**Kick-off: belt-driven linear axis, 1,550 mm stroke**

A firm that rents out transfer and loading cells needs a long horizontal axis. Its hirers bolt each unit to a different machine every few weeks, plug it up in a hurry and lift it by whatever sticks out. We will build 500 a year.

**Work**
- Stroke 1,550 mm, payload 20 kg, speed 2,000 mm/s; cell programs assume 110 mm per drive-pulley turn.
- One full stroke every 2 s at 10 m/s², with the load's centre up to 100 mm above the mounting face.
- Repeatability 0.1 mm.
- 10,000 km before belts or bearings are changed.
- A homing run at 250 mm/s that misses home must stop before the carriage touches anything.

**Fit**
- Machine beams are 120 mm wide, and so is the body. M6 screws come up from below in two rows 68 mm apart; their spacing along the beam varies.
- Tool plates take M6 screws in two rows 110 mm apart, 35 and 55 mm each side of the middle, with a 5 mm dowel in the middle of each row.
- Overall at most 2,050 long, 190 wide and 180 mm high, nothing below the mounting face. Mass at most 22 kg, for two people.
- The cabinets hold 400 W, 200 V servo drives. Motors are 3,000 rpm, 1.27 N m rated and 3.8 N m peak, with a 60 mm flange, 50 mm spigot, 70 mm bolt circle and 14 × 30 mm shaft.
- The drive needs home and both travel ends as 24 V NPN signals. Every lead unplugs at the axis.

**Surroundings**
Indoors, inside a fence, with dust and dropped screws from above. Greasing must not need the load or any guard removed.

**Money and shop**
Works cost is 1,300 euros with motor. We are a machining and sheet-metal shop; dedicated tooling may cost 10,000 euros in all, and one fitter with hand tools must build an axis in a shift.

## Design

**What the cell asks of the drive**

The payload, carriage, belt and pulleys act as about 22.4 kg at the belt, and the rotor adds 0.9 kg. At 10 m/s² that needs 233 N, or 253 N with an estimated 20 N of friction. A full stroke has 0.2 s ramps at each end and 0.58 s of cruising. Over a 2 s cycle the mean effective thrust is about 105 N.

**Two motor turns to one pulley turn**

Twenty-two teeth of 5 mm pitch give the 110 mm a turn. The ratio between motor and drive pulley is open.

- Direct drive puts about 69 kg cm² on the motor, about 100 times a 0.67 kg cm² rotor. The servo maker allows 30.
- At 3:1 the motor would need 3,270 rpm for 2,000 mm/s, above its 3,000.
- At 2:1 it turns at 2,180 rpm and sees 17.2 kg cm². Any rotor under 0.57 would exceed the limit of 30, so I choose the high-inertia motor: 17.2 / 0.67 = 26.

With 93% belt efficiency, thrust is 1.27 × 106 = 135 N rated and 3.8 × 106 = 404 N peak. Both cover the duty. The side stage is a 15 mm 3GT belt on 30 and 60 teeth.

**Where a 115 mm motor can go**

On the end of the drive shaft, the motor would reach 146 mm from the centre line. With the home sensor 75 mm out on the other side, that is 221 mm against 190. Behind the drive end it fits, but with its belt stage it adds over 80 mm of length. Above the drive end it lies back across the body, and the width is 159 mm. The price is that a load may overhang the carriage by only about 10 mm toward the motor and its leads; the buyer must be asked whether that is enough.

**Getting the load past the cover**

A slot along the top would let dropped screws onto the belt. A sealing strip would close it, but it costs money and wears. I cover the belt and both rails and take the load round the outside: the carriage has two ears, 1 mm clear of the cover, with the M6 threads in their tops. The load face is 2 mm above the cover. A slot 12.5 mm high stays open along each side, and seen from above there is a 5 mm gap between the cover and the base's side wall.

The extruded cover spans almost 1.8 m and would sag an estimated 3 to 7 mm. Its ribs therefore ride on two tyred rollers in the carriage, 1.7 mm above the deck.

**Body and guides**

One central rail would take the belt's place and resist tipping poorly. Two size-15 rails, 68 mm apart, carry four blocks spaced 68 mm along the travel. Accelerating the payload gives 200 N × 115 mm = 23 N m between its centre and the belt. Each block carries 169 N from that, 50 N of payload and up to 14 N from the cover, small for blocks rated in kilonewtons.

A solid aluminium bar 120 × 25 would weigh 14.3 kg and break the mass limit. A hollow 6063-T6 extrusion comes to about 8 kg. The same die gives the belt's return channel, T-slots under both rails for M6 nuts at any spacing, and side slots for sensors and leads. Only the rail seats, the lands beside them, the ends and the holes are machined.

**Keeping the belt tight at both ends of travel**

The main belt is HTD 5M, 25 mm wide, polyurethane with steel cords. Near home, the run from carriage to drive pulley is short and stiff and takes nearly all the change in pull. I set 400 N in each run, about equal to peak thrust, so the belt stays just tight there. That run can then reach 800 N, and the drive pulley's support about 1,200 N. At the far end the two runs share the change, and the idler's support sees nearly as much.

The idler sits in a fork between the rails. Two M5 screws pull it toward the end plate and two M4 screws lock it, with 3 mm of adjustment each way. Belt pull presses the drive housing and both end plates against the base.

**Shafts and bearings**

The drive shaft is ground C45 in two 6002 bearings, 45 mm between centres. With 1,200 N from the main belt and about 400 N at right angles from the side belt, bending at the main keyway is 14.7 N m / 216 mm³ = 68 MPa. Doubled for the notch, that is 136 of the about 250 MPa that C45 bears in reversed bending. The harder-worked bearing carries about 890 N: (5,600 / 890)³ million turns × 0.11 m = 27,000 km.

The idler turns on two 6900 bearings. A 6000 has a 26 mm outer ring and would leave 1.8 mm under the tooth grooves; the 6900 leaves 3.8 mm. At the far end of travel, 253 N of thrust puts 517 N on each bearing, and (2,700 / 517)³ × 0.11 gives 15,700 km even if that never eased.

**Stopping in a few millimetres**

The limits trip 1 mm past the stroke and the buffers stand 5 mm past it. In those 4 mm, peak thrust stops the moving mass from √(2 × 404 / 23.3 × 0.004) = 0.37 m/s. The drive is held to 300 mm/s until it is homed. From 2,000 mm/s braking takes 115 mm, which only the drive's soft limits can provide.

**Spending the tooling money twice**

The budget goes on two extrusion dies, for base and cover. A cast housing or end plate would need another tool, so those are milled from 6061-T6. Pulleys are turned from form-cut stock; flags, flanges and the 1 mm belt box are laser-cut. Motor, guides, belts, bearings, sensors and buffers are bought.

**Leads that are laid, not threaded**

No lead moves. The three sensor leads come with plugs fitted and lie in the lower side slots. The home lead crosses in a groove of the drive end plate. They reach a panel of three sockets on the housing's side away from the belt box: power, encoder and sensors. With three like sensor sockets a hirer in a hurry could swap the limits, so one five-pole socket carries 24 V, 0 V and the three signals, and its three leads are bought ready joined. Behind the panel, a short fixed lead runs from the power socket's earth contact to a screw in the housing, so that the power plug earths the body.

**Building and servicing it**

Rails go down first, one against a shoulder and the second set parallel to it. Then come the carriage, the drive end as a finished unit, and the idler in its fork with the far plate. A new belt is pushed along the channel, and the round back of the housing's pocket turns it over the drive pulley. Motor, side belt, sensors and covers follow. The top cover has two screws at the far end and, with the carriage at home, draws out under a mounted load. Four grease nipples, one for each block, stand outside the cover on the carriage's ends.

**Against the memo**

- Stroke 1,550 mm, 110 mm a turn, 2,000 mm/s: met; the motor runs at 2,180 rpm.
- 20 kg, 10 m/s², 2 s cycle, load centre 100 mm up: met on thrust, 253 of 404 N peak and 105 of 135 N rated; 233 N a block.
- Repeatability 0.1 mm: to be tested.
- 10,000 km: shaft and idler bearings met by calculation, at least 15,700 km; guide blocks met, needing 233 × ∛(10,000 / 50) = 1,360 N of rating where size 15 has over 5,000; belts and cover rollers to be tested. The motor's own bearings also take the side belt's 400 N, and 60 mm servos commonly allow about 250: its maker must confirm 400, or the motor pulley needs an outer bearing.
- Missed home at 250 mm/s: not shown yet. Braking takes 1.8 of the 4 mm, leaving almost 9 ms for the sensor, the drive's input and its torque to build up; these delays must be added up from their data sheets.
- Size: met. Against 2,050 × 190 × 180 mm, it is 1,861 long over screw heads without the cabinet's plugs, 159 wide (about 169 with the encoder lead's loop) and 163 high with the motor slid fully up. Nothing hangs below the base.
- Body 120 mm, M6 rows (68 mm apart), tool plate (rows 110 mm apart, M6 at 35 and 55 mm, 5 mm dowels), motor face (50 mm spigot, 70 mm circle), 400 W and 200 V: met.
- Mass: 19.5 kg estimated against 22, to be weighed.
- Signals: met, by three 24 V NPN sensors. Unplugging: met, at three sockets. A loose earth lead would be held by a screw, so the body is earthed through the power plug; the bond is to be tested.
- Dust and screws from above: missed at the edges. Belt and rails are covered, but dust and small screws can fall through the 5 mm gaps into the troughs beside the rails, where a block could strike them. The troughs must be cleared before a run. A brush strip along each side must close the gaps; its drag, wear and price have to be worked out. The 5.5 mm key hole in the top of the motor plate would let them in too, so a silicone plug closes it.
- Greasing with load and cover on: met, with a gun nozzle up to 13 mm across.
- Lifting by the motor: half the weight at 34 mm puts about 75 N on each loaded housing screw, which is little beside the kilonewtons an M5 clamps with. The motor's grip in its slots and its lead housings are to be tested. The sensors, socket panel and belt box aren't shown to bear lifting, so guards must keep hands off them.
- Works cost and tooling: not costed; both must be, against 1,300 and 10,000 euros, before release. Two dies, laser-cut sheet and open side slots serve them.
- One fitter, one shift: to be tested.

Weak spots still open: a full-speed crash is beyond the buffers. Either they must grow, or the buyer must agree to change them and inspect the axis afterwards. The sensors stand 15 to 17 mm out from the sides, where they can be knocked until they have those guards. The motor has no brake, so the axis is for horizontal use only. If it is tilted while being carried, the carriage can run and trap fingers, so a thumb screw in a plate on its side locks it to the base. Pressed on with 300 N, the screw holds 45 N at a friction of 0.15; the bare carriage pulls with 13 N when the axis stands on end. It can't hold a 20 kg load, which must come off first, and it helps only if it is set. Left set, it drags along the base and marks it. A pin that holds the loaded carriage must replace it, unless the buyer can live with these rules.

The model that follows doesn't yet have the brushes or guards. They must be in before it is released.

design.py (build123d, millimetres) builds the pieces and their assembly, and ends with product, the parts list, where each made piece names the folder of its shop programs. Its other words: bodies: what moves as one, the first standing still; joins: how the copies of a body hold; joints: a tree, each at 0 in the pose drawn; flexible: thin and springy; stops: copies that meet at the end of a range; couples: gears, screws, belts and cables; cables: drawn only; order: each copy with the way it comes from, and how far; show: about six seconds of the product at work; stands: false if it is held, hung or bolted down; mounted: what a wall, door or bench holds; in_place: wound, tied or threaded where it sits; carries: the load of its use; yearly: how many are made in a year; spec: the ratings, loads, sizes and flows of such a product; turn: leaves its place by turning; drives: what moves each axis; tools: tool points with their payload; tolerances: datums, sizes and fits that matter, by piece. Part 1 of 3:

FILE: design.py
"""Semi-enclosed belt axis: 120 wide, 1550 stroke, 110 a pulley turn, 400 W servo above the drive end.

x runs along the body from the motor end of the base, y across it (belt box at -y), z up from the underside.
"""
import math

from build123d import *


PX, NX, PY, NY, PZ, NZ = (1, 0, 0), (-1, 0, 0), (0, 1, 0), (0, -1, 0), (0, 0, 1), (0, 0, -1)
SIDES = (-1, 1)
CORNERS = [(a, b) for a in SIDES for b in SIDES]

# Standard holes and fasteners
PITCH = {3: 0.5, 4: 0.7, 5: 0.8, 6: 1.0}
CLEAR = {3: 3.4, 4: 4.5, 5: 5.5}
COUNTERBORE = {3: (6, 3.5), 4: (8, 4.4), 5: (9, 5.5)}  # diameter, depth
COUNTERSINK_D = 6.8  # ISO 10642 M3
RUN_OUT = 2  # pitches of drilled hole under a thread
LEAD_IN = 0.5
DOWEL_D, DOWEL_L, DOWEL_DEPTH = 4, 12, 6.5  # ISO 2338 in H7 holes
DOWEL_SLOT = (DOWEL_D + 1, DOWEL_D + 0.03)  # an end plate takes the near dowel of each pair in a slot that points at the far one
KEY_W, KEY_L, KEY_SINK, KEYWAY_RISE = 5, 20, 3, 2.3  # DIN 6885 A
SHORT_M3 = 5.8  # thread depth for an M3 x 6 through sheet
WASHER = {3: (3.2, 7, 0.5), 4: (4.3, 9, 0.8)}  # ISO 7089: bore, outside, thickness

# The axis
STROKE = 1550
OVERTRAVEL = 5  # to each buffer
WIDTH = 120
HEIGHT = 70
BASE_L = STROKE + 218
AXIS_Z = 40
DRIVE_X = -46
IDLER_X = DRIVE_X + 1775  # 732 belt teeth
MOTOR_RISE = 79.7  # centre distance of a 297 belt on 30 and 60 teeth
HOME_X = 79
SIDE_Y = WIDTH / 2

# Base extrusion
EDGE_CHAMFER = 1
LEDGE_Z, WALL_Z, WALL_Y, WALL_T = 40, 47.5, 56.5, 3
FLOOR_Z, SEAT_Z, LAND_Z, SEAT_OUT_Y, SEAT_STOCK = 24.5, 25, 27, 42.5, 0.5
SHOULDER_PLAY = 0.3  # the second rail is set to the first with a dial gauge
CHANNEL_Y, CHANNEL_Z = 16, 18.5  # return run of the belt
SENSOR_SLOT_Z, SENSOR_SLOT = 33, (3.4, 1.8, 6, 4.6)  # opening, lip, inside width, depth: DIN 562 M3 nuts
SIDE_SLOT_Z, SIDE_SLOT, SIDE_RECESS = 13, (5.5, 2.8, 8.5, 7), (10, 0.5)  # drop-in T-nuts
FOOT_SLOT = (6.5, 2.5, 10.5, 8)  # DIN 557 M6 nuts
SIDE_LINE_Z, SIDE_LINE = 25, 0.6
MIDDLE_CHAMBER = [(17.5, 3), (17.5, 10.5), (29.5, 10.5), (29.5, 20), (18.5, 20), (18.5, 15.5)]
SIDE_CHAMBER = [(42, 3), (56.5, 3), (56.5, 6), (50.5, 6), (50.5, 15), (46, 15), (43.5, 17.5), (43.5, 21), (38.5, 21), (38.5, 10.5), (42, 10.5)]
PORTS = [(22.5, 5.5, 0), (48.5, 19.5, 135)]  # M5 screw ports: y, z and the way they open
PORT_THREAD = 21  # long enough that the ports outlast their screws in a crash
END_SCREWS = [(s * y, z) for y, z, _ in PORTS for s in SIDES]
SLOT_STRIP_X, SLOT_STRIP_L, SLOT_STRIP_BARB = 100, 1490, 0.5  # keeps the far limit's lead in its slot

# Guides: low size-15 ball rails with 26 x 26 blocks
RAIL_Y, RAIL_W, RAIL_H, RAIL_L, RAIL_X = 34, 15, 12.5, 1750, 6
RAIL_PITCH, RAIL_HOLES, RAIL_COUNTERBORE, RAIL_THREAD = 60, 29, (7.5, 5.3), 10
RAIL_FLANK = [(7, 0), (7.5, 0.5), (7.5, 4.5), (5.7, 6.3), (5.7, 8.2), (7.5, 10), (7.5, 11.5), (6.5, RAIL_H)]
RAIL_FIRST = (RAIL_L - (RAIL_HOLES - 1) * RAIL_PITCH) / 2
RAIL_SCREWS = [(RAIL_X + RAIL_FIRST + k * RAIL_PITCH, s * RAIL_Y) for s in SIDES for k in range(RAIL_HOLES)]
STRIP_W, STRIP_T = 10, 0.3
BLOCK_X, BLOCK_W, BLOCK_H, BLOCK_L, BLOCK_BODY, BLOCK_GAP, BLOCK_HOLES, BLOCK_NIPPLE_Z = 34, 34, 24, 57, 40, 4.5, 26, 18.5
BASE_DOWELS = [(s * RAIL_Y, 18) for s in SIDES]

# Top cover
COVER_Y, COVER_FLAT_Y, COVER_SLOPE, COVER_LIP_Z = 48.5, 30.5, 19, 60
COVER_T, COVER_WALL, COVER_CROWN_R, COVER_EDGE_R = 3, 2, 10, 2
RIB_Y, RIB_W, RIB_SCREW_Z, RIB_THREAD = 26, 6.5, 63, 8.5
COVER_PIN_D, COVER_TILT = 3, 0.26  # pins at the motor end; degrees that lift the ribs over the far plate
COVER_PIN_HOLE, COVER_PLAY = 3.2, 1  # the play at the motor end takes up the lengths of cover and base
COVER_SEAT_Z = HEIGHT - COVER_T

# End plates
PLATE_T = 12
PLATE_FLANK = [(SIDE_Y - EDGE_CHAMFER, 0, 0), (SIDE_Y, EDGE_CHAMFER, 0), (SIDE_Y, 55, 0), (58, 57, 0), (54, 57, 3.5), (49.5, 59.7, 0),
               (46.5, 59.7, 3.5), (43, 63.2, 0), (32, COVER_SEAT_Z, 0)]  # y, z, corner radius
WINDOW_W, WINDOW_H, WINDOW_R = 30, 45, 4.5  # for both runs of the belt
LEAD_Z, LEAD_GROOVE, LEAD_GROOVE_Y = 12, 3, -57  # the home sensor's lead crosses in a groove of the drive end plate
LEAD_NOTCH_Y, LEAD_EXIT = 46, (55, LEAD_Z)  # all three leads are laid into a notch in that plate's far edge
LEAD_BUSH, BUSH_SLIT, BUSH_SQUEEZE = (5.6, 7, 4), 0.2, 0.2  # bore, outside, length: it is slipped over the leads and grips them
LEAD_EXIT_D = LEAD_BUSH[1] - BUSH_SQUEEZE
NIPPLE_NOTCH, NIPPLE_NOTCH_DEPTH, NOTCH_R = (7, 13), 9, 3.5  # deeper than a grease nipple is long, so that only the buffers strike
NUT_GATE = (11, 23)  # the mounting nuts slide through the far plate into the foot slots
BUFFER_D, BUFFER_L, BUFFER_STUD, BUFFER_Z, BUFFER_THREAD, POST_D = 12, 9, 6, 53.5, 7.5, 10
BUFFERS = [(s * RAIL_Y, BUFFER_Z) for s in SIDES]

# Belts and pulleys: HTD 5M main stage at 400 N a run, 3GT side stage
MAIN_PITCH, MAIN_TEETH, MAIN_OD, MAIN_FACE, MAIN_BELT_W, MAIN_BACK = 5, 22, 33.87, 27, 25, 1.5
SIDE_PITCH, SIDE_FACE, SIDE_BELT_W, SIDE_BACK = 3, 17, 15, 1.2
MOTOR_TEETH, MOTOR_OD, LARGE_TEETH, LARGE_OD = 30, 27.89, 60, 56.54
MAIN_TOOTH, SIDE_TOOTH = (2.06, 1.49), (1.14, 0.85)  # height and tip radius of the HTD 5M and 3GT belt teeth
# Pulley grooves: depth, bottom radius, lean of the flank where it starts, its radius (0: straight), radius at the tooth's tip
MAIN_GROOVE = (2.16, 1.56, 7, 0, 0.48)  # HTD 5M, JB/T 7512.2
SIDE_GROOVE = (1.19, 0.9, 25, 1.57, 0.25)  # 3GT, 0.05 clear of the tooth
FLANGE_T, MAIN_FLANGE_D, MAIN_SEAT_D, MOTOR_FLANGE_D, MOTOR_SEAT_D, FLANGE_PLAY = 1.5, 39, 26, 33, 24, 0.3
STAKE_WALL, STAKE_LIP = 1, 0.5
SIDE_BELT_Y = -51.5
MOTOR_HUB_L, SET_SCREW_Y, LARGE_HUB_D = 7, -37.5, 26
TRAVEL_A_TURN = MAIN_PITCH * MAIN_TEETH
SIDE_RATIO = LARGE_TEETH / MOTOR_TEETH

# Carriage, about the middle of its underside
CARRIAGE_Z = SEAT_Z + BLOCK_H
CARRIAGE_L, EAR_T, EAR_H, DECK_H = 130, 10.5, 23, 9.3
KEEL_H = 4  # locates one row of blocks
KEEL_Y = (-(RAIL_Y - BLOCK_W / 2) + SHOULDER_PLAY, RAIL_Y - BLOCK_W / 2)
LOAD_Y, LOAD_X, LOAD_THREAD, LOAD_DOWEL_D, LOAD_DOWEL_DEPTH = 55, (35, 55), 10, 5, 8
LOAD_HOLES = [(a * x, b * LOAD_Y) for x in LOAD_X for a, b in CORNERS]
BLOCK_SCREWS = [(a * BLOCK_X + c * BLOCK_HOLES / 2, b * RAIL_Y + d * BLOCK_HOLES / 2) for a, b in CORNERS for c, d in CORNERS]
BELT_BED_Z, BELT_BED_W = AXIS_Z + MAIN_OD / 2 - CARRIAGE_Z, 26
CLAMP_X, CLAMP_L, CLAMP_W, CLAMP_T, CLAMP_HOLES, GROOVE_D, GROOVE_DEPTH = 40, 50, 42, 3, (26, 33), 3, 2.1  # ten teeth under each plate
CLAMP_SCREWS = [(s * CLAMP_X + a * CLAMP_HOLES[0] / 2, b * CLAMP_HOLES[1] / 2) for s in SIDES for a, b in CORNERS]
GROOVES = [(k + 0.5) * MAIN_PITCH - CARRIAGE_L / 2 for k in range(CARRIAGE_L // MAIN_PITCH)]
# The cover would sag 3 to 7, so its ribs ride on two rollers: 10 N at mid-stroke and 55 N at the ends, with 1.6 left over the deck
ROLLER_D, ROLLER_W, ROLLER_HUB = 13, 5, (4, 5.6, 6)  # hub: bore, outside, length
ROLLER_Z, ROLLER_POCKET, ROLLER_POCKET_R = COVER_LIP_Z - ROLLER_D / 2 - CARRIAGE_Z, (16, ROLLER_HUB[2] + 0.2), 2.2
AXLE_L, AXLE_THREAD, AXLE_TAPPED = 16, 5.6, 6.8  # DIN 427 M4 x 16, driven through a hole behind the flag
AXLE_ROOT_Y = RIB_Y - ROLLER_POCKET[1] / 2
AXLE_END_Y = AXLE_ROOT_Y - AXLE_THREAD + AXLE_L
GREASE_X, GREASE_Z, GREASE_D, GREASE_PORT_D = 58, 5.5, 2.5, 2  # each block has a nipple of its own
GREASE_PORTS = [(a * GREASE_X, b * RAIL_Y) for a, b in CORNERS]
NIPPLE_Y, NIPPLE_THREAD, NIPPLE_BORE, PLUG_THREAD = 54, 5.2, 8.5, 3.8
NIPPLE_NOTCHES = [(s * NIPPLE_Y, CARRIAGE_Z + GREASE_Z + NIPPLE_NOTCH[1] / 2 - NOTCH_R) for s in SIDES]
SEAL_CORD, SEAL_RECESS = 1.5, (6, 1.2)  # O-ring on a block's top port; diameter and depth of its recess

# Sheet pieces, flags and sensors
SHEET_T, BEND_R = 1, 1
FLAG_Z, FLAG_HOLES, FLAG_PLATE_L, FLAG_L, FLAG_TOP = 61.5, 40, 60, 50, 4.5
SENSOR_T, SENSOR_W, SENSOR_TOP, SENSOR_BOTTOM, FORK_GAP, FORK_DEPTH, TAB_T, SENSOR_HOLES = 6.4, 13.4, 18.5, 7, 5, 9, 4, 19
FLAG_DIP = 5  # into the fork, 2 past its beam
SENSOR_SPACER = (SENSOR_HOLES + 10, 10, 1.5)  # keeps the home sensor's inner prong clear of the carriage
PLUG_NOSE, PLUG_KEY, PLUG_HEAD, PLUG_GRIP = (3.6, 9, 4), (0.6, 2), (SENSOR_T, 10.5, 4), 0.04  # under each sensor
LIMIT_DROP, LIMIT_T, LIMIT_W, LIMIT_MARGIN, LIMIT_PAST = 16, 4, 30, 5.5, 1  # two limits on the far side
HOME_FLAG = (1.5, 5.8, SENSOR_W / 2 + SENSOR_SPACER[2], FLAG_Z - SENSOR_SLOT_Z - SENSOR_TOP + FLAG_DIP)  # thickness, step under the screws, reach, drop
LIMIT_FLAG = (2, 7, SENSOR_W / 2 + LIMIT_T, HOME_FLAG[3] + LIMIT_DROP)
LIMITS_X = (HOME_X - FLAG_L / 2 - LIMIT_PAST, HOME_X + STROKE + FLAG_L / 2 + LIMIT_PAST)
# Carriage lock, beside the home flag on the side that never passes the home sensor; its screw presses under the base's sensor slot
LOCK_PLATE_X, LOCK_PLATE_Z, LOCK_PLATE_DROP = 44, 56, 28
LOCK_PLATE_T, LOCK_PLATE_GAP, LOCK_PLATE_W, LOCK_PLATE_TOP, LOCK_PLATE_HOLES = 6, 1, 24, 10, 16
LOCK_KNOB = (4, 8, 16, 3.5)  # thread, length, head diameter and height

# Drive housing, about the drive shaft
HOUSING_L, HOUSING_W, HOUSING_H, HOUSING_R = 2 * (-DRIVE_X - PLATE_T), 62, 2 * (HEIGHT - AXIS_Z), 2  # its top meets the cover in a seam
POCKET_W, POCKET_H, POCKET_R = 34, WINDOW_H, 6.5  # its back is round about the shaft and leads a new belt round the pulley
DRIVE_BEARING, BEARING_Y = (15, 32, 9), 18  # 6002-2RS
CAP_D, CAP_T, CAP_SPIGOT, CAP_BORE, CAP_CIRCLE, RING_T, CAP_RECESS_D, FIT_PLAY = 50, 3, 1, 27, 41, 5, 50.4, 0.04
CAP_SCREWS = [(a * CAP_CIRCLE / 2 * math.cos(math.pi / 4), b * CAP_CIRCLE / 2 * math.sin(math.pi / 4)) for a, b in CORNERS]
CAP_THREAD, END_FLOAT = 6, 0.3  # the shaft floats, so that no stack of tolerances preloads its bearings
EARTH_SCREW, EARTH_THREAD, EARTH_WASHER = (24, 21), 8.5, (4.3, 8, 0.8)  # bare thread for the power socket's earth tail; the washer as flattened
MOUNT_Y, MOUNT_Z, MOUNT_THREAD = 23.5, 11, 11
MOUNT_SCREWS = [(a * MOUNT_Y, b * MOUNT_Z) for a, b in CORNERS]
PLATE_SCREWS, PLATE_THREAD = [(a * 22, b * 22) for a, b in CORNERS], 9
HOUSING_Y = HOUSING_W / 2

# Drive shaft, measured from the middle of the belt toward the belt box
JOURNAL_D = DRIVE_BEARING[0] + 0.01  # k6
COLLAR_D, PULLEY_SEAT_D, END_SEAT_D, SPACER_L, SLIP = 19.5, 16, 14, 3, 0.02
BEARING_OUT = BEARING_Y + DRIVE_BEARING[2]
PULLEY_END = MAIN_FACE / 2 + FLANGE_T
LARGE_END = -SIDE_BELT_Y + SIDE_FACE / 2
CLAMP_GAP = 0.5  # each step ends short of its stack, so that the end screw clamps it
SHAFT_STEPS = [(JOURNAL_D, -BEARING_OUT, -BEARING_Y), (COLLAR_D, -BEARING_Y, -PULLEY_END), (PULLEY_SEAT_D - SLIP, -PULLEY_END, PULLEY_END - CLAMP_GAP),
               (JOURNAL_D, PULLEY_END - CLAMP_GAP, BEARING_OUT + SPACER_L - CLAMP_GAP), (END_SEAT_D - SLIP, BEARING_OUT + SPACER_L - CLAMP_GAP, LARGE_END - CLAMP_GAP)]
SHAFT_KEYS = [(0, PULLEY_SEAT_D), (45, END_SEAT_D)]  # place, seat
SHAFT_THREAD, END_WASHER_D, END_WASHER_T = 10, 20, 3

# Idler, about its pin
IDLER_BEARING, IDLER_BEARING_Y, IDLER_SPACER_D = (10, 22, 6), 6, 13  # 6900-2RS, clearance C3
# The outer rings turn in thin aluminium, so their seat keeps to the tight part of N7; the pulley is warmed to 100 C to take them
IDLER_SEAT_D, IDLER_SEAT_BAND = IDLER_BEARING[1] - 0.02, 0.008
CLIP_GROOVE_D, CLIP_GROOVE_W, CLIP_T = 23, 1.1, 1  # DIN 472 22 x 1
FORK_W, FORK_INSIDE, FORK_FRONT, FORK_THROAT, FORK_BACK, FORK_TOP, FORK_R = 51, 32, -12, 22, 35, 10, 4.5
FORK_BOTTOM = LAND_Z - AXIS_Z
LOCK_X, LOCK_Y, TENSION_Y, TENSION_TRAVEL = 18, 21, 9, 3
IDLER_OUT = IDLER_BEARING_Y + IDLER_BEARING[2]
POST_L = BASE_L - BUFFER_L - (HOME_X + STROKE + OVERTRAVEL + CARRIAGE_L / 2)
POST_THREAD = 10

# Motor: 60 flange with a 50 spigot, holes on a 70 circle and a 14 x 30 shaft
MOTOR_W, MOTOR_L, MOTOR_FLANGE, MOTOR_SEAMS, FLUTE, FLUTE_R = 60, 115, 7, (91.5, 95.5), 10, 4.5
SPIGOT_D, SPIGOT_L, MOTOR_CIRCLE, MOTOR_SHAFT_D, MOTOR_SHAFT_L, MOTOR_KEY_AT = 50, 3, 70, 14, 30, 18
MOTOR_SCREWS = [(a * MOTOR_CIRCLE / 2 * math.cos(math.pi / 4), b * MOTOR_CIRCLE / 2 * math.sin(math.pi / 4)) for a, b in CORNERS]
POWER_BOX_Y, POWER_BOX, POWER_BOX_TOP, POWER_BOSS_X = 75, (38, 29, 11.5), (34, 27), 4
ENCODER_BOX_Y, ENCODER_BOX_W, ENCODER_BOX_H, ENCODER_PANEL = 94, 28, 9, (21, 14, 0.8)
MOTOR_Z = AXIS_Z + MOTOR_RISE

# Motor plate and belt box, about the drive shaft at the housing's side
BOX_W, BOX_H, BOX_D, BOX_SEAM = 66, 150, 39.5, 0.2
MOTOR_PLATE_T, MOTOR_PLATE_W, MOTOR_PLATE_H = 10, BOX_W - 2 * SHEET_T, BOX_H - 2 * SHEET_T
BOX_MIDDLE = (BOX_H - BOX_W) / 2
MOTOR_SLIDE, SPIGOT_RECESS, MOTOR_OPENING, HUB_OPENING, NUT_POCKET = 2, 4, 36, 30, (8.2, 14.5, 4.7, 2.2)
MOTOR_NUT = (8, 4)  # DIN 557 M5, across flats and height: its flat side bridges the slot
KEY_HOLE_D, KEY_HOLE_Y = 5.5, -6  # reaches the motor pulley's set screw
KEY_HOLE_PLUG = (KEY_HOLE_D + 0.1, 6, 7.5, 1)  # diameter, length, head diameter and height
BOX_SCREW_Y = -7
BOX_SCREWS = [(-1, 0), (-1, 80), (1, 45), (1, 80)]  # side, height

# Socket bracket on the far side of the housing
PANEL_X, PANEL_W, PANEL_CUT, BRACKET_L, BRACKET_Z, BRACKET_T, PANEL_R = 4, 32, 14, 28, (-33, 12), 1.5, 4
BRACKET_SCREWS = [(28, -25), (28, 5)]
SOCKET_Y, SOCKET_Z = (12, 25), (2, -12.5, -25.5)
SOCKETS = [(size, SOCKET_Y[column], SOCKET_Z[row]) for size, column, row in ((12, 0, 0), (8, 0, 1), (8, 1, 2))]  # power, encoder, sensors
SOCKET = {12: (14, 2.5, 13, 5.5), 8: (10, 2, 11, 5.5)}  # across flats, flange, nose, tail


def facing(way, point=(0, 0, 0)):
    """A place whose z points that way."""
    return Plane(origin=point, x_dir=PY if way[0] else PX, z_dir=way).location


def on(way, points):
    return Locations(*[facing(way, p) for p in points])


def both_sides(flank):
    """An outline from its +y half."""
    return [*flank, *[(-p[0], *p[1:]) for p in reversed(flank)]]


def near(vertices, points):
    return [v for v in vertices if any(math.dist((v.X, v.Y), p[:2]) < 1e-4 for p in points)]


def drill_depth(size, thread):
    return thread + RUN_OUT * PITCH[size]


class TappedHole(BasePartObject):
    """A blind metric thread with the drilled hole under it."""

    def __init__(self, size, thread):
        core = Solid.make_cylinder((size - PITCH[size]) / 2, drill_depth(size, thread), Plane(origin=(0, 0, 0), z_dir=NZ))
        super().__init__(Solid.make_cylinder(size / 2, thread, Plane(origin=(0, 0, 0), z_dir=NZ)) + core, mode=Mode.SUBTRACT)


class Bore(BasePartObject):
    """A plain hole into the face, with a lead-in or a countersink of 90 degrees at its mouth."""

    def __init__(self, d, depth, lead=0.0):
        down = Plane(origin=(0, 0, 0), z_dir=NZ)
        hole = Solid.make_cylinder(d / 2, depth, down)
        super().__init__(hole + Solid.make_cone(d / 2 + lead, d / 2, lead, down) if lead else hole, mode=Mode.SUBTRACT)


class DowelSlot(BasePartObject):
    """A blind slot along x, with a lead-in at its mouth."""

    def __init__(self, lead):
        with BuildPart() as slot:
            for amount, taper in ((lead - DOWEL_DEPTH, 0), (lead, -45)):
                with BuildSketch(Plane.XY.offset(-lead)):
                    SlotOverall(*DOWEL_SLOT)
                extrude(amount=amount, taper=taper)
        super().__init__(slot.part, mode=Mode.SUBTRACT)


def dowel_seats(way, points):
    near_dowel, far_dowel = points
    with on(way, [near_dowel]):
        DowelSlot(0.3)
    with on(way, [far_dowel]):
        Bore(DOWEL_D, DOWEL_DEPTH, 0.3)


def screw_seat(size, through):
    Bore(*COUNTERBORE[size])
    Bore(CLEAR[size], through)


def countersunk(through):
    Bore(CLEAR[3], through, (COUNTERSINK_D - CLEAR[3]) / 2)


def turned(outline):
    """The half section of a round piece, from (diameter, z) points."""
    with BuildSketch(Plane.XZ) as section:
        Polygon(*[(d / 2, z) for d, z in outline], align=None)
    return section.sketch


def t_slot(opening, lip, width, depth):
    """A T-slot that goes in along +y from its mouth."""
    with BuildSketch() as slot:
        with Locations((0, lip)):
            RectangleRounded(width, depth - lip, 0.5, align=(Align.CENTER, Align.MIN))
        Rectangle(opening, 2 * lip + 1)
    return slot.sketch


# ---------------------------------------------------------------- body

def base_section(stock=0.0):
    """The extrusion, with so much stock on the rail seats and lands."""
    shoulder = RAIL_Y - RAIL_W / 2 + stock
    with BuildSketch() as section:
        Polygon(*both_sides([(SIDE_Y - EDGE_CHAMFER, 0), (SIDE_Y, EDGE_CHAMFER), (SIDE_Y, LEDGE_Z - 0.5), (SIDE_Y - 0.5, LEDGE_Z), (WALL_Y, LEDGE_Z),
                             (WALL_Y, WALL_Z - 0.5), (WALL_Y - 0.5, WALL_Z), (WALL_Y - WALL_T, WALL_Z), (WALL_Y - WALL_T, FLOOR_Z), (SEAT_OUT_Y, FLOOR_Z),
                             (SEAT_OUT_Y, SEAT_Z + stock), (shoulder, SEAT_Z + stock), (shoulder, LAND_Z + stock), (CHANNEL_Y, LAND_Z + stock),
                             (CHANNEL_Y, CHANNEL_Z)]), align=None)
        fillet(near(section.vertices(), both_sides([(CHANNEL_Y, CHANNEL_Z), (WALL_Y - WALL_T, FLOOR_Z)])), 1)
        with BuildSketch(mode=Mode.SUBTRACT) as chambers:
            Polygon(*both_sides(MIDDLE_CHAMBER), align=None)
            Polygon(*SIDE_CHAMBER, align=None)
            Polygon(*[(-y, z) for y, z in reversed(SIDE_CHAMBER)], align=None)
            fillet(chambers.vertices(), 1)
        for s in SIDES:
            for y, z, angle in PORTS:
                with Locations(Location((s * y, z), s * angle)):
                    Circle((5 - PITCH[5]) / 2, mode=Mode.SUBTRACT)
                    Polygon((0, 0), (3.2, 5.5), (-3.2, 5.5), align=None, mode=Mode.SUBTRACT)
            with Locations((s * RAIL_Y, 0)):
                add(t_slot(*FOOT_SLOT), mode=Mode.SUBTRACT)
            with Locations(Location((s * SIDE_Y, SIDE_SLOT_Z), s * 90)):
                add(t_slot(*SIDE_SLOT), mode=Mode.SUBTRACT)
                Rectangle(SIDE_RECESS[0], 2 * SIDE_RECESS[1], mode=Mode.SUBTRACT)
            with Locations(Location((s * SIDE_Y, SENSOR_SLOT_Z), s * 90)):
                add(t_slot(*SENSOR_SLOT), mode=Mode.SUBTRACT)
                Trapezoid(SENSOR_SLOT[0] + 1, 0.5, 45, align=(Align.CENTER, Align.MIN), mode=Mode.SUBTRACT)
            with Locations((s * SIDE_Y, SIDE_LINE_Z)):
                Rectangle(SIDE_LINE, SIDE_LINE, rotation=45, mode=Mode.SUBTRACT)
    return section.sketch


def make_base():
    with BuildPart() as base:
        with BuildSketch(Plane.YZ):
            add(base_section())
            with Locations((RAIL_W / 2 - RAIL_Y, SEAT_Z)):
                Rectangle(SHOULDER_PLAY, LAND_Z - SEAT_Z, align=Align.MIN, mode=Mode.SUBTRACT)
        extrude(amount=BASE_L)
        with on(PZ, [(x, y, SEAT_Z) for x, y in RAIL_SCREWS]):
            TappedHole(4, RAIL_THREAD)
        with on(PZ, [(IDLER_X + LOCK_X, s * LOCK_Y, LAND_Z) for s in SIDES]):
            TappedHole(4, RAIL_THREAD)
        for way, x in ((NX, 0), (PX, BASE_L)):
            with on(way, [(x, y, z) for y, z in END_SCREWS]):
                Bore(5, PORT_THREAD)
            with on(way, [(x, y, z) for y, z in BASE_DOWELS]):
                Bore(DOWEL_D, DOWEL_DEPTH, 0.3)
    return base.part


def cover_section():
    slope = math.tan(math.radians(COVER_SLOPE))
    edge_z = HEIGHT - (COVER_Y - COVER_FLAT_Y) * slope
    wall = COVER_WALL / math.cos(math.radians(COVER_SLOPE))
    crown, edge = (COVER_FLAT_Y, HEIGHT), (COVER_Y, edge_z)
    roots = [(RIB_Y + s * RIB_W / 2, COVER_SEAT_Z) for s in SIDES]
    tips = [(RIB_Y + s * RIB_W / 2, COVER_LIP_Z) for s in SIDES]
    lips = [(COVER_Y - COVER_WALL, COVER_LIP_Z), (COVER_Y, COVER_LIP_Z)]
    with BuildSketch() as section:
        Polygon(*both_sides([roots[0], *tips, roots[1], (COVER_FLAT_Y + (COVER_T - wall) / slope, COVER_SEAT_Z),
                             (COVER_Y - COVER_WALL, edge_z + COVER_WALL * slope - wall), *lips, edge, crown]), align=None)
        fillet(near(section.vertices(), both_sides([crown])), COVER_CROWN_R)
        fillet(near(section.vertices(), both_sides([edge])), COVER_EDGE_R)
        fillet(near(section.vertices(), both_sides(roots + tips + lips)), 0.5)
    return section.sketch


def make_top_cover():
    """Its ribs slide onto two pins at the motor end and take two screws at the far end, so it draws out under a mounted load."""
    with BuildPart() as cover:
        with BuildSketch(Plane.YZ.offset(COVER_PLAY - PLATE_T)):
            add(cover_section())
        extrude(amount=BASE_L + 2 * PLATE_T - COVER_PLAY)
        with Locations([(x, s * RIB_Y, COVER_SEAT_Z) for x in (COVER_PLAY - PLATE_T / 2, BASE_L + PLATE_T / 2) for s in SIDES]):
            Box(PLATE_T, RIB_W + 2, COVER_SEAT_Z - COVER_LIP_Z, align=(Align.CENTER, Align.CENTER, Align.MAX), mode=Mode.SUBTRACT)
        with on(NX, [(COVER_PLAY, s * RIB_Y, RIB_SCREW_Z) for s in SIDES]):
            Bore(COVER_PIN_HOLE, DOWEL_DEPTH, 0.3)
        with on(PX, [(BASE_L, s * RIB_Y, RIB_SCREW_Z) for s in SIDES]):
            TappedHole(3, RIB_THREAD)
    return cover.part


def plate_outline():
    with BuildSketch(Plane.YZ) as outline:
        Polygon(*[p[:2] for p in both_sides(PLATE_FLANK)], align=None)
        for corner in both_sides(PLATE_FLANK):
            if corner[2]:
                fillet(near(outline.vertices(), [corner]), corner[2])
    return outline.sketch


def make_drive_end_plate():
    """The face that meets the base is x = 0."""
    with BuildPart() as plate:
        extrude(plate_outline(), amount=PLATE_T, dir=NX)
        with BuildSketch(Plane.YZ):
            with Locations((0, AXIS_Z)):
                RectangleRounded(WINDOW_W, WINDOW_H, WINDOW_R)
            with Locations(LEAD_EXIT):
                Circle(LEAD_EXIT_D / 2)
            with Locations((SIDE_Y, LEAD_Z)):
                SlotOverall(2 * (SIDE_Y - LEAD_NOTCH_Y), LEAD_GROOVE)
        extrude(amount=-PLATE_T, mode=Mode.SUBTRACT)
        with BuildSketch(Plane.YZ):
            with Locations((0, LEAD_Z)):
                SlotCenterToCenter(-2 * LEAD_GROOVE_Y, LEAD_GROOVE)
        extrude(amount=-LEAD_GROOVE, mode=Mode.SUBTRACT)
        with on(NX, [(-PLATE_T, y, z) for y, z in END_SCREWS]):
            screw_seat(5, PLATE_T)
        with on(PX, [(0, y, AXIS_Z + z) for y, z in MOUNT_SCREWS]):
            screw_seat(5, PLATE_T)
        dowel_seats(PX, [(0, y, z) for y, z in BASE_DOWELS])
        dowel_seats(NX, [(-PLATE_T, s * MOUNT_Y, AXIS_Z) for s in SIDES])
        with on(PX, [(0, y, z) for y, z in BUFFERS]):
            TappedHole(4, BUFFER_THREAD)
        with on(PX, [(0, s * RIB_Y, RIB_SCREW_Z) for s in SIDES]):
            Bore(COVER_PIN_D, DOWEL_DEPTH, 0.3)
        with BuildSketch(Plane.YZ):
            with Locations(NIPPLE_NOTCHES):
                SlotOverall(*NIPPLE_NOTCH[::-1], rotation=90)
        extrude(amount=-NIPPLE_NOTCH_DEPTH, mode=Mode.SUBTRACT)
    return plate.part


def make_idler_end_plate():
    """The face that meets the base is x = 0."""
    with BuildPart() as plate:
        extrude(plate_outline(), amount=PLATE_T, dir=PX)
        with BuildSketch(Plane.YZ):
            with Locations([(s * RAIL_Y, 0) for s in SIDES]):
                RectangleRounded(*NUT_GATE, NOTCH_R)
        extrude(amount=PLATE_T, mode=Mode.SUBTRACT)
        with on(PX, [(PLATE_T, y, z) for y, z in END_SCREWS] + [(PLATE_T, s * TENSION_Y, AXIS_Z) for s in SIDES]):
            screw_seat(5, PLATE_T)
        with on(PX, [(PLATE_T, y, z) for y, z in BUFFERS]):
            screw_seat(4, PLATE_T)
        with on(PX, [(PLATE_T, s * RIB_Y, RIB_SCREW_Z) for s in SIDES]):
            screw_seat(3, PLATE_T)
        dowel_seats(NX, [(0, y, z) for y, z in BASE_DOWELS])
    return plate.part


def make_buffer_post():
    with BuildPart() as post:
        Cylinder(POST_D / 2, POST_L, align=(Align.CENTER, Align.CENTER, Align.MIN))
        chamfer(post.edges().filter_by(GeomType.CIRCLE), LEAD_IN)
        with Locations(facing(NZ), facing(PZ, (0, 0, POST_L))):
            TappedHole(4, POST_THREAD)
    return post.part


# ---------------------------------------------------------------- carriage

def make_carriage():
    with BuildPart() as carriage:
        with BuildSketch(Plane.YZ):
            Polygon(*both_sides([(SIDE_Y, 0), (SIDE_Y, EAR_H), (SIDE_Y - EAR_T, EAR_H), (SIDE_Y - EAR_T, DECK_H), (BELT_BED_W / 2, DECK_H),
                                 (BELT_BED_W / 2, BELT_BED_Z)]), align=None)
            with Locations((KEEL_Y[0], -KEEL_H)):
                Rectangle(KEEL_Y[1] - KEEL_Y[0], KEEL_H, align=Align.MIN)
        extrude(amount=CARRIAGE_L / 2, both=True)
        # Grooves for the belt's teeth
        with BuildSketch(Plane.XY.offset(BELT_BED_Z - GROOVE_DEPTH)):
            with Locations([(x, 0) for x in GROOVES]):
                SlotCenterToCenter(MAIN_BELT_W, GROOVE_D, rotation=90)
        with BuildPart(mode=Mode.SUBTRACT) as grooves:
            extrude(carriage.pending_faces, amount=DECK_H)
            fillet(grooves.edges().group_by(Axis.Z)[0], GROOVE_D / 2 - 0.01)
        # The outer counterbores leave four flutes in each ear
        with on(PZ, [(x, y, EAR_H) for x, y in BLOCK_SCREWS]):
            Bore(COUNTERBORE[4][0], EAR_H - DECK_H + COUNTERBORE[4][1])
            Bore(CLEAR[4], EAR_H)
        with on(PZ, [(x, y, EAR_H) for x, y in LOAD_HOLES]):
            TappedHole(6, LOAD_THREAD)
        with on(PZ, [(0, s * LOAD_Y, EAR_H) for s in SIDES]):
            Bore(LOAD_DOWEL_D, LOAD_DOWEL_DEPTH, 0.3)
        with on(PZ, [(x, y, DECK_H) for x, y in CLAMP_SCREWS]):
            TappedHole(3, SHORT_M3)
        with BuildSketch():
            with Locations([(0, s * RIB_Y) for s in SIDES]):
                RectangleRounded(*ROLLER_POCKET, ROLLER_POCKET_R)
        extrude(amount=DECK_H, mode=Mode.SUBTRACT)
        for s in SIDES:
            with on((0, s, 0), [(a * FLAG_HOLES / 2, s * SIDE_Y, FLAG_Z - CARRIAGE_Z) for a in SIDES]):
                TappedHole(3, SHORT_M3)
            # A roller's axle lies in a reamed hole outside its pocket and is screwed into the inner wall
            with on((0, s, 0), [(0, s * SIDE_Y, ROLLER_Z)]):
                Bore(CLEAR[4], SIDE_Y - AXLE_END_Y)
                Bore(ROLLER_HUB[0], SIDE_Y - RIB_Y)
            with on((0, s, 0), [(0, s * AXLE_ROOT_Y, ROLLER_Z)]):
                TappedHole(4, AXLE_TAPPED)
        with on(NY, [(LOCK_PLATE_X + a * LOCK_PLATE_HOLES / 2, -SIDE_Y, LOCK_PLATE_Z - CARRIAGE_Z) for a in SIDES]):
            TappedHole(3, SHORT_M3)
        # Grease goes from each nipple through a plugged cross hole down to its block
        for a, b in CORNERS:
            with on((a, 0, 0), [(a * CARRIAGE_L / 2, b * NIPPLE_Y, GREASE_Z)]):
                Bore(4, NIPPLE_THREAD)
                Bore(4 - PITCH[4], NIPPLE_BORE)
            with on((0, b, 0), [(a * GREASE_X, b * SIDE_Y, GREASE_Z)]):
                Bore(3, PLUG_THREAD)
                Bore(GREASE_D, SIDE_Y - RAIL_Y + GREASE_D / 2)
        with on(NZ, [(x, y, 0) for x, y in GREASE_PORTS]):
            Bore(GREASE_PORT_D, GREASE_Z)
    return carriage.part


def make_clamp_plate():
    with BuildPart() as plate:
        with BuildSketch():
            RectangleRounded(CLAMP_L, CLAMP_W, 3)
            with GridLocations(*CLAMP_HOLES, 2, 2):
                Circle(CLEAR[3] / 2, mode=Mode.SUBTRACT)
        extrude(amount=CLAMP_T)
    return plate.part


def flag(t, step, reach, drop):
    """A stepped vane: the face on the ear is y = 0, the screws are at z = 0."""
    inside, outside = [(t, -step), (reach - t / 2, -step - t)], [(0, -step - t), (reach + t / 2, -step)]
    with BuildPart() as vane:
        with BuildSketch(Plane.YZ) as section:
            Polygon((0, FLAG_TOP), outside[0], inside[1], (reach - t / 2, -drop), (reach + t / 2, -drop), outside[1], inside[0], (t, FLAG_TOP), align=None)
            fillet(near(section.vertices(), inside), BEND_R)
            fillet(near(section.vertices(), outside), BEND_R + t)
        extrude(amount=FLAG_L / 2, both=True)
        with BuildSketch(Plane.XZ):
            with Locations((0, FLAG_TOP)):
                RectangleRounded(FLAG_PLATE_L, FLAG_TOP + step + t, 1, align=(Align.CENTER, Align.MAX))
            with Locations((0, BEND_R + t / 2 - step)):
                Rectangle(FLAG_L + 2 * t, step, align=(Align.CENTER, Align.MAX), mode=Mode.SUBTRACT)  # bend reliefs
        extrude(amount=-t)
        with on(PY, [(s * FLAG_HOLES / 2, t, 0) for s in SIDES]):
            Bore(CLEAR[3], t)
    return vane.part


def make_home_flag():
    return flag(*HOME_FLAG)


def make_limit_flag():
    return flag(*LIMIT_FLAG)


def make_sensor_spacer():
    """Lies on the base's side, y = 0, under the home sensor."""
    length, height, t = SENSOR_SPACER
    with BuildPart() as spacer:
        with BuildSketch(Plane.XZ):
            SlotOverall(length, height)
            with GridLocations(SENSOR_HOLES, 0, 2, 1):
                Circle(CLEAR[3] / 2, mode=Mode.SUBTRACT)
        extrude(amount=-t)
    return spacer.part


def make_limit_bracket():
    """Hangs from the sensor slot and carries a limit sensor under it."""
    with BuildPart() as bracket:
        with BuildSketch(Plane.XZ):
            with Locations((0, -LIMIT_DROP / 2)):
                RectangleRounded(LIMIT_W, LIMIT_DROP + 2 * LIMIT_MARGIN, 2)
        extrude(amount=-LIMIT_T)
        with on(PY, [(s * SENSOR_HOLES / 2, LIMIT_T, 0) for s in SIDES]):
            Bore(CLEAR[3], LIMIT_T)
        with on(PY, [(s * SENSOR_HOLES / 2, LIMIT_T, -LIMIT_DROP) for s in SIDES]):
            Bore(3, LIMIT_T)
    return bracket.part


def make_lock_plate():
    """Hangs from the carriage's ear, y = 0, clear of the base; the thumb screw in its foot is turned in against the base's side."""
    t, foot = LOCK_PLATE_T, -LOCK_PLATE_DROP - 5
    with BuildPart() as plate:
        with BuildSketch(Plane.YZ):
            Polygon((0, -4), (LOCK_PLATE_GAP, -4), (LOCK_PLATE_GAP, foot), (t, foot), (t, LOCK_PLATE_TOP), (0, LOCK_PLATE_TOP), align=None)
        extrude(amount=LOCK_PLATE_W / 2, both=True)
        with on(PY, [(s * LOCK_PLATE_HOLES / 2, t, 0) for s in SIDES]):
            Bore(CLEAR[3], t)
        with on(PY, [(0, t, -LOCK_PLATE_DROP)]):
            Bore(LOCK_KNOB[0], t)
    return plate.part


# ---------------------------------------------------------------- drive end

def make_drive_housing():
    with BuildPart() as housing:
        Box(HOUSING_L, HOUSING_W, HOUSING_H)
        fillet(housing.edges().filter_by(Axis.Y).group_by(Axis.X)[0].sort_by(Axis.Z)[-1], HOUSING_R)
        with BuildPart(mode=Mode.SUBTRACT) as pocket:
            with BuildSketch(Plane.XZ):
                with Locations((HOUSING_L / 2, 0)):
                    SlotCenterToCenter(HOUSING_L, POCKET_H)
            extrude(amount=POCKET_W / 2, both=True)
            fillet(pocket.faces().filter_by(Plane.XZ).edges(), POCKET_R)
        for s in SIDES:
            way, floor = (0, s, 0), s * (HOUSING_Y - CAP_T)
            with on(way, [(0, s * HOUSING_Y, 0)]):
                Bore(CAP_RECESS_D, CAP_T)
            with on(way, [(0, floor, 0)]):
                Bore(DRIVE_BEARING[1], HOUSING_Y, 0.3)
            with on(way, [(x, floor, z) for x, z in CAP_SCREWS]):
                TappedHole(3, CAP_THREAD)
        with on(NY, [(x, -HOUSING_Y, z) for x, z in PLATE_SCREWS]):
            TappedHole(5, PLATE_THREAD)
        with on(PY, [(x, HOUSING_Y, z) for x, z in BRACKET_SCREWS]):
            TappedHole(3, SHORT_M3)
        with on(PY, [(EARTH_SCREW[0], HOUSING_Y, EARTH_SCREW[1])]):
            TappedHole(4, EARTH_THREAD)
        with on(PX, [(HOUSING_L / 2, y, z) for y, z in MOUNT_SCREWS]):
            TappedHole(5, MOUNT_THREAD)
        with on(PX, [(HOUSING_L / 2, s * MOUNT_Y, 0) for s in SIDES]):
            Bore(DOWEL_D, DOWEL_DEPTH, 0.3)
    return housing.part


def cap_outside(thickness, reach):
    """From the spigot that stops the outer ring to the outer face; the flange sits on z = 0."""
    spigot, rim = DRIVE_BEARING[1] - FIT_PLAY, CAP_D - FIT_PLAY
    return [(spigot - 0.6, -reach), (spigot, 0.3 - reach), (spigot, 0), (rim, 0), (rim, thickness - LEAD_IN), (rim - 2 * LEAD_IN, thickness)]


def make_bearing_cap():
    with BuildPart() as cap:
        revolve(turned([(0, 0), (CAP_BORE, 0), (CAP_BORE, END_FLOAT - CAP_SPIGOT), *cap_outside(CAP_T, CAP_SPIGOT - END_FLOAT), (0, CAP_T)]), Axis.Z)
        with on(PZ, [(x, y, CAP_T) for x, y in CAP_SCREWS]):
            countersunk(CAP_T)
    return cap.part


def make_bearing_ring():
    """The open cap; it stands proud of the housing as the motor plate's pilot."""
    with BuildPart() as ring:
        revolve(turned([(CAP_BORE, -CAP_SPIGOT), *cap_outside(RING_T, CAP_SPIGOT), (CAP_BORE, RING_T)]), Axis.Z)
        with on(PZ, [(x, y, RING_T) for x, y in CAP_SCREWS]):
            countersunk(RING_T)
    return ring.part


def shaft_outline():
    """Every step but the collar has a lead-in on the side that its part comes from."""
    points = []
    for d, start, end in SHAFT_STEPS:
        if d == COLLAR_D:
            points += [(d, start), (d, end)]
        elif end < 0:
            points += [(d - 2 * LEAD_IN, start), (d, start + LEAD_IN), (d, end)]
        else:
            points += [(d, start), (d, end - LEAD_IN)]
    return [*points, (d - 2 * LEAD_IN, end)]


def make_drive_shaft():
    with BuildPart() as shaft:
        revolve(turned([(0, SHAFT_STEPS[0][1]), *shaft_outline(), (0, SHAFT_STEPS[-1][2])]), Axis.Z)
        for z, seat in SHAFT_KEYS:
            with BuildSketch(Plane.YZ.offset(seat / 2 - KEY_SINK)):
                with Locations((0, z)):
                    SlotOverall(KEY_L, KEY_W, rotation=90)
            extrude(amount=KEY_W, mode=Mode.SUBTRACT)
        with on(PZ, [(0, 0, SHAFT_STEPS[-1][2])]):
            TappedHole(5, SHAFT_THREAD)
    return shaft.part


SHAFT_SPACER = (DRIVE_BEARING[0] + 0.1, COLLAR_D, SPACER_L)  # bore, outside, length
END_WASHER = (CLEAR[5], END_WASHER_D, END_WASHER_T)
IDLER_SPACER = (IDLER_BEARING[0] + 0.1, IDLER_SPACER_D, 2 * IDLER_BEARING_Y)
IDLER_COLLAR = (IDLER_BEARING[0] + 0.1, IDLER_SPACER_D, FORK_INSIDE / 2 - IDLER_OUT - 0.05)


def sleeve(bore, outside, length, edge=0.2):
    with BuildPart() as ring:
        with BuildSketch():
            Circle(outside / 2)
            Circle(bore / 2, mode=Mode.SUBTRACT)
        extrude(amount=length)
        if edge:
            chamfer(ring.edges().filter_by(GeomType.CIRCLE), edge)
    return ring.part


def make_shaft_spacer():
    return sleeve(*SHAFT_SPACER)


def make_end_washer():
    return sleeve(*END_WASHER)


def pulley_section(teeth, outside, form):
    """The section of pulley stock, form-cut with the round grooves of its belt's standard."""
    depth, r, lean, flank_r, tip_r = form
    way = Vector(math.cos(math.radians(lean)), math.sin(math.radians(lean)))
    bottom = Vector(outside / 2 - depth, 0)
    knee = bottom + r * Vector(1 - way.Y, way.X)
    with BuildSketch() as groove:
        with BuildLine() as half:
            RadiusArc(bottom, knee, r)
            flank = JernArc(knee, way, flank_r, -lean) if flank_r else Line(knee, knee + depth * way)
            Polyline(flank @ 1, (outside, (flank @ 1).Y), (outside, 0))
            mirror(half.edges(), Plane.XZ)
        make_face()
    with BuildSketch() as section:
        Circle(outside / 2)
        with PolarLocations(0, teeth):
            add(groove.sketch, mode=Mode.SUBTRACT)
        fillet(section.vertices().filter_by(lambda v: math.hypot(v.X, v.Y) > outside / 2 - 1e-4), tip_r)
    return section.sketch


def pulley_grooves(teeth, outside, form):
    with BuildSketch() as grooves:
        Circle(outside / 2 + 1)
        add(pulley_section(teeth, outside, form), mode=Mode.SUBTRACT)
    return grooves.sketch


def collar_height(seat):
    """The turned collar that staking spreads into a lip over the flange."""
    inner = seat - 2 * STAKE_WALL
    return STAKE_LIP * ((seat + 2 * STAKE_LIP) ** 2 - inner ** 2) / (seat ** 2 - inner ** 2)


def flange_seat(outside, seat, face, staked):
    """One end of a flanged pulley, from the teeth over the flange's seat to the inside of its collar."""
    end, inner = face / 2 + FLANGE_T, seat - 2 * STAKE_WALL
    lip = [(seat, end), (seat + 2 * STAKE_LIP, end), (seat + 2 * STAKE_LIP, end + STAKE_LIP)] if staked else [(seat, end + collar_height(seat))]
    return [(outside, face / 2), (seat, face / 2), *lip, (inner, lip[-1][1])]


def bore_mouth(bore, seat, face, lead=LEAD_IN):
    end = face / 2 + FLANGE_T
    return [(seat - 2 * STAKE_WALL, end), (bore + 2 * lead, end), (bore, end - lead)]


def both_ends(half):
    return [*[(d, -z) for d, z in reversed(half)], *half]


def hub_keyway(bore):
    Box(bore / 2 + KEYWAY_RISE, KEY_W, 4 * MAIN_FACE, align=(Align.MIN, Align.CENTER, Align.CENTER), mode=Mode.SUBTRACT)


def make_drive_pulley(staked=True):
    with BuildPart() as pulley:
        revolve(turned(both_ends(flange_seat(MAIN_OD, MAIN_SEAT_D, MAIN_FACE, staked) + bore_mouth(PULLEY_SEAT_D, MAIN_SEAT_D, MAIN_FACE))), Axis.Z)
        extrude(pulley_grooves(MAIN_TEETH, MAIN_OD, MAIN_GROOVE), amount=MAIN_FACE / 2, both=True, mode=Mode.SUBTRACT)
        hub_keyway(PULLEY_SEAT_D)
    return pulley.part


def make_motor_pulley(staked=True):
    """The hub points to -z, at the motor."""
    seat = flange_seat(MOTOR_OD, MOTOR_SEAT_D, SIDE_FACE, staked)
    hub_d, hub_end = seat[-1][0], SIDE_FACE / 2 + FLANGE_T + MOTOR_HUB_L
    with BuildPart() as pulley:
        revolve(turned([(MOTOR_SHAFT_D, LEAD_IN - hub_end), (MOTOR_SHAFT_D + 2 * LEAD_IN, -hub_end), (hub_d, -hub_end), *both_ends(seat),
                        *bore_mouth(MOTOR_SHAFT_D, MOTOR_SEAT_D, SIDE_FACE)]), Axis.Z)
        extrude(pulley_grooves(MOTOR_TEETH, MOTOR_OD, SIDE_GROOVE), amount=SIDE_FACE / 2, both=True, mode=Mode.SUBTRACT)
        hub_keyway(MOTOR_SHAFT_D)
        with on(PY, [(0, hub_d / 2, SIDE_BELT_Y - SET_SCREW_Y)]):
            Bore(4, hub_d / 2)
    return pulley.part


LARGE_HUB_END = SIDE_BELT_Y + BEARING_OUT + SPACER_L
LARGE_OUTLINE = [(END_SEAT_D, LARGE_HUB_END + LEAD_IN), (END_SEAT_D + 2 * LEAD_IN, LARGE_HUB_END), (LARGE_HUB_D - 2 * LEAD_IN, LARGE_HUB_END),
                 (LARGE_HUB_D, LARGE_HUB_END + LEAD_IN), (LARGE_HUB_D, -SIDE_FACE / 2), (LARGE_OD, -SIDE_FACE / 2), (LARGE_OD, SIDE_FACE / 2),
                 (END_SEAT_D + 2 * LEAD_IN, SIDE_FACE / 2), (END_SEAT_D, SIDE_FACE / 2 - LEAD_IN)]


def make_large_pulley():
    with BuildPart() as pulley:
        revolve(turned(LARGE_OUTLINE), Axis.Z)
        extrude(pulley_grooves(LARGE_TEETH, LARGE_OD, SIDE_GROOVE), amount=SIDE_FACE / 2, both=True, mode=Mode.SUBTRACT)
        hub_keyway(END_SEAT_D)
    return pulley.part


MAIN_FLANGE = (MAIN_SEAT_D + FLANGE_PLAY, MAIN_FLANGE_D, FLANGE_T)
MOTOR_PULLEY_FLANGE = (MOTOR_SEAT_D + FLANGE_PLAY, MOTOR_FLANGE_D, FLANGE_T)


def make_main_flange():
    return sleeve(*MAIN_FLANGE, edge=0)


def make_motor_pulley_flange():
    return sleeve(*MOTOR_PULLEY_FLANGE, edge=0)


def make_motor_plate():
    """The face on the housing is y = 0. The motor slides up in its slots to tension the side belt."""
    t, top = MOTOR_PLATE_T, BOX_MIDDLE + MOTOR_PLATE_H / 2
    with BuildPart() as plate:
        with BuildSketch(Plane.XZ):
            with Locations((0, BOX_MIDDLE)):
                RectangleRounded(MOTOR_PLATE_W, MOTOR_PLATE_H, 1)
            Circle(HUB_OPENING / 2, mode=Mode.SUBTRACT)
            with Locations((0, MOTOR_RISE)):
                SlotCenterToCenter(2 * MOTOR_SLIDE, MOTOR_OPENING, rotation=90, mode=Mode.SUBTRACT)
                with Locations(MOTOR_SCREWS):
                    SlotCenterToCenter(2 * MOTOR_SLIDE, CLEAR[5], rotation=90, mode=Mode.SUBTRACT)
        extrude(amount=t)
        with BuildSketch(Plane.XZ):
            with Locations((0, MOTOR_RISE)):
                SlotCenterToCenter(2 * MOTOR_SLIDE, SPIGOT_D + 0.1, rotation=90)
        extrude(amount=SPIGOT_RECESS, mode=Mode.SUBTRACT)
        with BuildSketch(Plane.XZ.offset(t)):
            with Locations([(x, MOTOR_RISE + z) for x, z in MOTOR_SCREWS]):
                RectangleRounded(NUT_POCKET[0], NUT_POCKET[1], NUT_POCKET[3])
        extrude(amount=-NUT_POCKET[2], mode=Mode.SUBTRACT)
        with on(PY, [(0, 0, 0)]):
            Bore(CAP_D, RING_T - CAP_T + CLAMP_GAP, 0.3)
        with on(NY, [(x, -t, z) for x, z in PLATE_SCREWS]):
            screw_seat(5, t)
        with on(PZ, [(0, KEY_HOLE_Y, top)]):
            Bore(KEY_HOLE_D, top - MOTOR_RISE)
        with Locations([facing((s, 0, 0), (s * MOTOR_PLATE_W / 2, BOX_SCREW_Y, z)) for s, z in BOX_SCREWS]):
            TappedHole(3, SHORT_M3)
    return plate.part


def u_section(width, leg):
    """A channel of sheet with its back on the sketch's x axis."""
    outer, inner = both_sides([(width / 2, 0)]), both_sides([(width / 2 - SHEET_T, SHEET_T)])
    with BuildSketch() as section:
        Polygon(*both_sides([outer[0], (width / 2, leg), (width / 2 - SHEET_T, leg), inner[0]]), align=None)
        fillet(near(section.vertices(), outer), BEND_R + SHEET_T)
        fillet(near(section.vertices(), inner), BEND_R)
    return section.sketch


BOX_END_D = BOX_D - MOTOR_PLATE_T - BOX_SEAM  # the short flanges end at the plate's face
BOX_RELIEF = BEND_R + 1.5 * SHEET_T

def make_belt_box():
    """Folded from one blank about the middle of its face; the corners are closed seams, not rounds."""
    t = SHEET_T
    with BuildPart() as box:
        with BuildSketch(Plane.XY):
            add(u_section(BOX_W, BOX_D))
        extrude(amount=BOX_H / 2 - BOX_RELIEF, both=True)
        with BuildSketch(Plane.ZY):
            add(u_section(BOX_H, BOX_END_D))
        extrude(amount=BOX_W / 2 - BOX_RELIEF, both=True)
        with Locations([(s * (BOX_W - t) / 2, BOX_RELIEF, 0) for s in SIDES]):
            Box(t, BOX_D - BOX_RELIEF, BOX_H, align=(Align.CENTER, Align.MIN, Align.CENTER))
        with Locations([(0, BOX_RELIEF, s * (BOX_H - t) / 2) for s in SIDES]):
            Box(BOX_W - 2 * (t + BOX_SEAM), BOX_END_D - BOX_RELIEF, t, align=(Align.CENTER, Align.MIN, Align.CENTER))
        with Locations([facing((s, 0, 0), (s * BOX_W / 2, BOX_D + BOX_SCREW_Y, z - BOX_MIDDLE)) for s, z in BOX_SCREWS]):
            Bore(CLEAR[3], t)
    return box.part


def make_socket_bracket():
    """The foot lies on y = 0; x and z are those of the housing."""
    t, (low, high) = BRACKET_T, BRACKET_Z
    with BuildPart() as bracket:
        with BuildSketch(Plane.XY.offset(low)) as section:
            Polygon((PANEL_X, 0), (PANEL_X + BRACKET_L, 0), (PANEL_X + BRACKET_L, t), (PANEL_X + t, t), (PANEL_X + t, PANEL_W), (PANEL_X, PANEL_W), align=None)
            fillet(near(section.vertices(), [(PANEL_X, 0)]), BEND_R + t)
            fillet(near(section.vertices(), [(PANEL_X + t, t)]), BEND_R)
        extrude(amount=high - low)
        chamfer(bracket.edges().filter_by(Axis.X).group_by(Axis.Y)[-1].sort_by(Axis.Z)[-1], PANEL_CUT)
        fillet(bracket.edges().filter_by(Axis.X).filter_by(lambda e: e.center().Y > PANEL_W - PANEL_CUT - 1), PANEL_R)
        with on(PY, [(x, t, z) for x, z in BRACKET_SCREWS]):
            Bore(CLEAR[3], t)
        for size, y, z in SOCKETS:
            with on(NX, [(PANEL_X, y, z)]):
                Bore(size + 0.2, t)
    return bracket.part


# ---------------------------------------------------------------- idler end

def make_idler_pulley(staked=True):
    bore = IDLER_SEAT_D
    groove = [(bore, IDLER_OUT + CLIP_GROOVE_W), (CLIP_GROOVE_D, IDLER_OUT + CLIP_GROOVE_W), (CLIP_GROOVE_D, IDLER_OUT), (bore, IDLER_OUT)]
    with BuildPart() as pulley:
        revolve(turned(both_ends(flange_seat(MAIN_OD, MAIN_SEAT_D, MAIN_FACE, staked) + bore_mouth(bore, MAIN_SEAT_D, MAIN_FACE) + groove)), Axis.Z)
        extrude(pulley_grooves(MAIN_TEETH, MAIN_OD, MAIN_GROOVE), amount=MAIN_FACE / 2, both=True, mode=Mode.SUBTRACT)
    return pulley.part


def make_idler_fork():
    """Two screws pull it toward the end plate to tension the belt; two more lock it through the slots."""
    with BuildPart() as fork:
        with BuildSketch(Plane.XY.offset(FORK_BOTTOM)) as plan:
            Polygon(*[(x, y) for y, x in both_sides([(FORK_W / 2, FORK_BACK), (FORK_W / 2, FORK_FRONT), (FORK_INSIDE / 2, FORK_FRONT),
                                                     (FORK_INSIDE / 2, FORK_THROAT)])], align=None)
            fillet(near(plan.vertices(), [(FORK_THROAT, s * FORK_INSIDE / 2) for s in SIDES]), FORK_R)
            fillet(plan.vertices().group_by(Axis.X)[0] + plan.vertices().group_by(Axis.X)[-1], 1)
            with Locations([(LOCK_X, s * LOCK_Y) for s in SIDES]):
                SlotCenterToCenter(2 * TENSION_TRAVEL, CLEAR[4], mode=Mode.SUBTRACT)
        extrude(amount=FORK_TOP - FORK_BOTTOM, dir=PZ)
        with on(NY, [(0, -FORK_W / 2, 0)]):
            Bore(IDLER_BEARING[0], FORK_W, 0.3)
        with on(PX, [(FORK_BACK, s * TENSION_Y, 0) for s in SIDES]):
            Bore(5, FORK_BACK - FORK_THROAT)
        with on(PZ, [(0, s * LOCK_Y, FORK_TOP) for s in SIDES]):
            Bore(4, FORK_TOP)
    return fork.part


PIN_D = IDLER_BEARING[0] - 0.01


def make_idler_pin():
    with BuildPart() as pin:
        Cylinder(PIN_D / 2, FORK_W)
        chamfer(pin.edges().filter_by(GeomType.CIRCLE), LEAD_IN)
    return pin.part


def make_idler_spacer():
    return sleeve(*IDLER_SPACER)


def make_idler_collar():
    return sleeve(*IDLER_COLLAR)
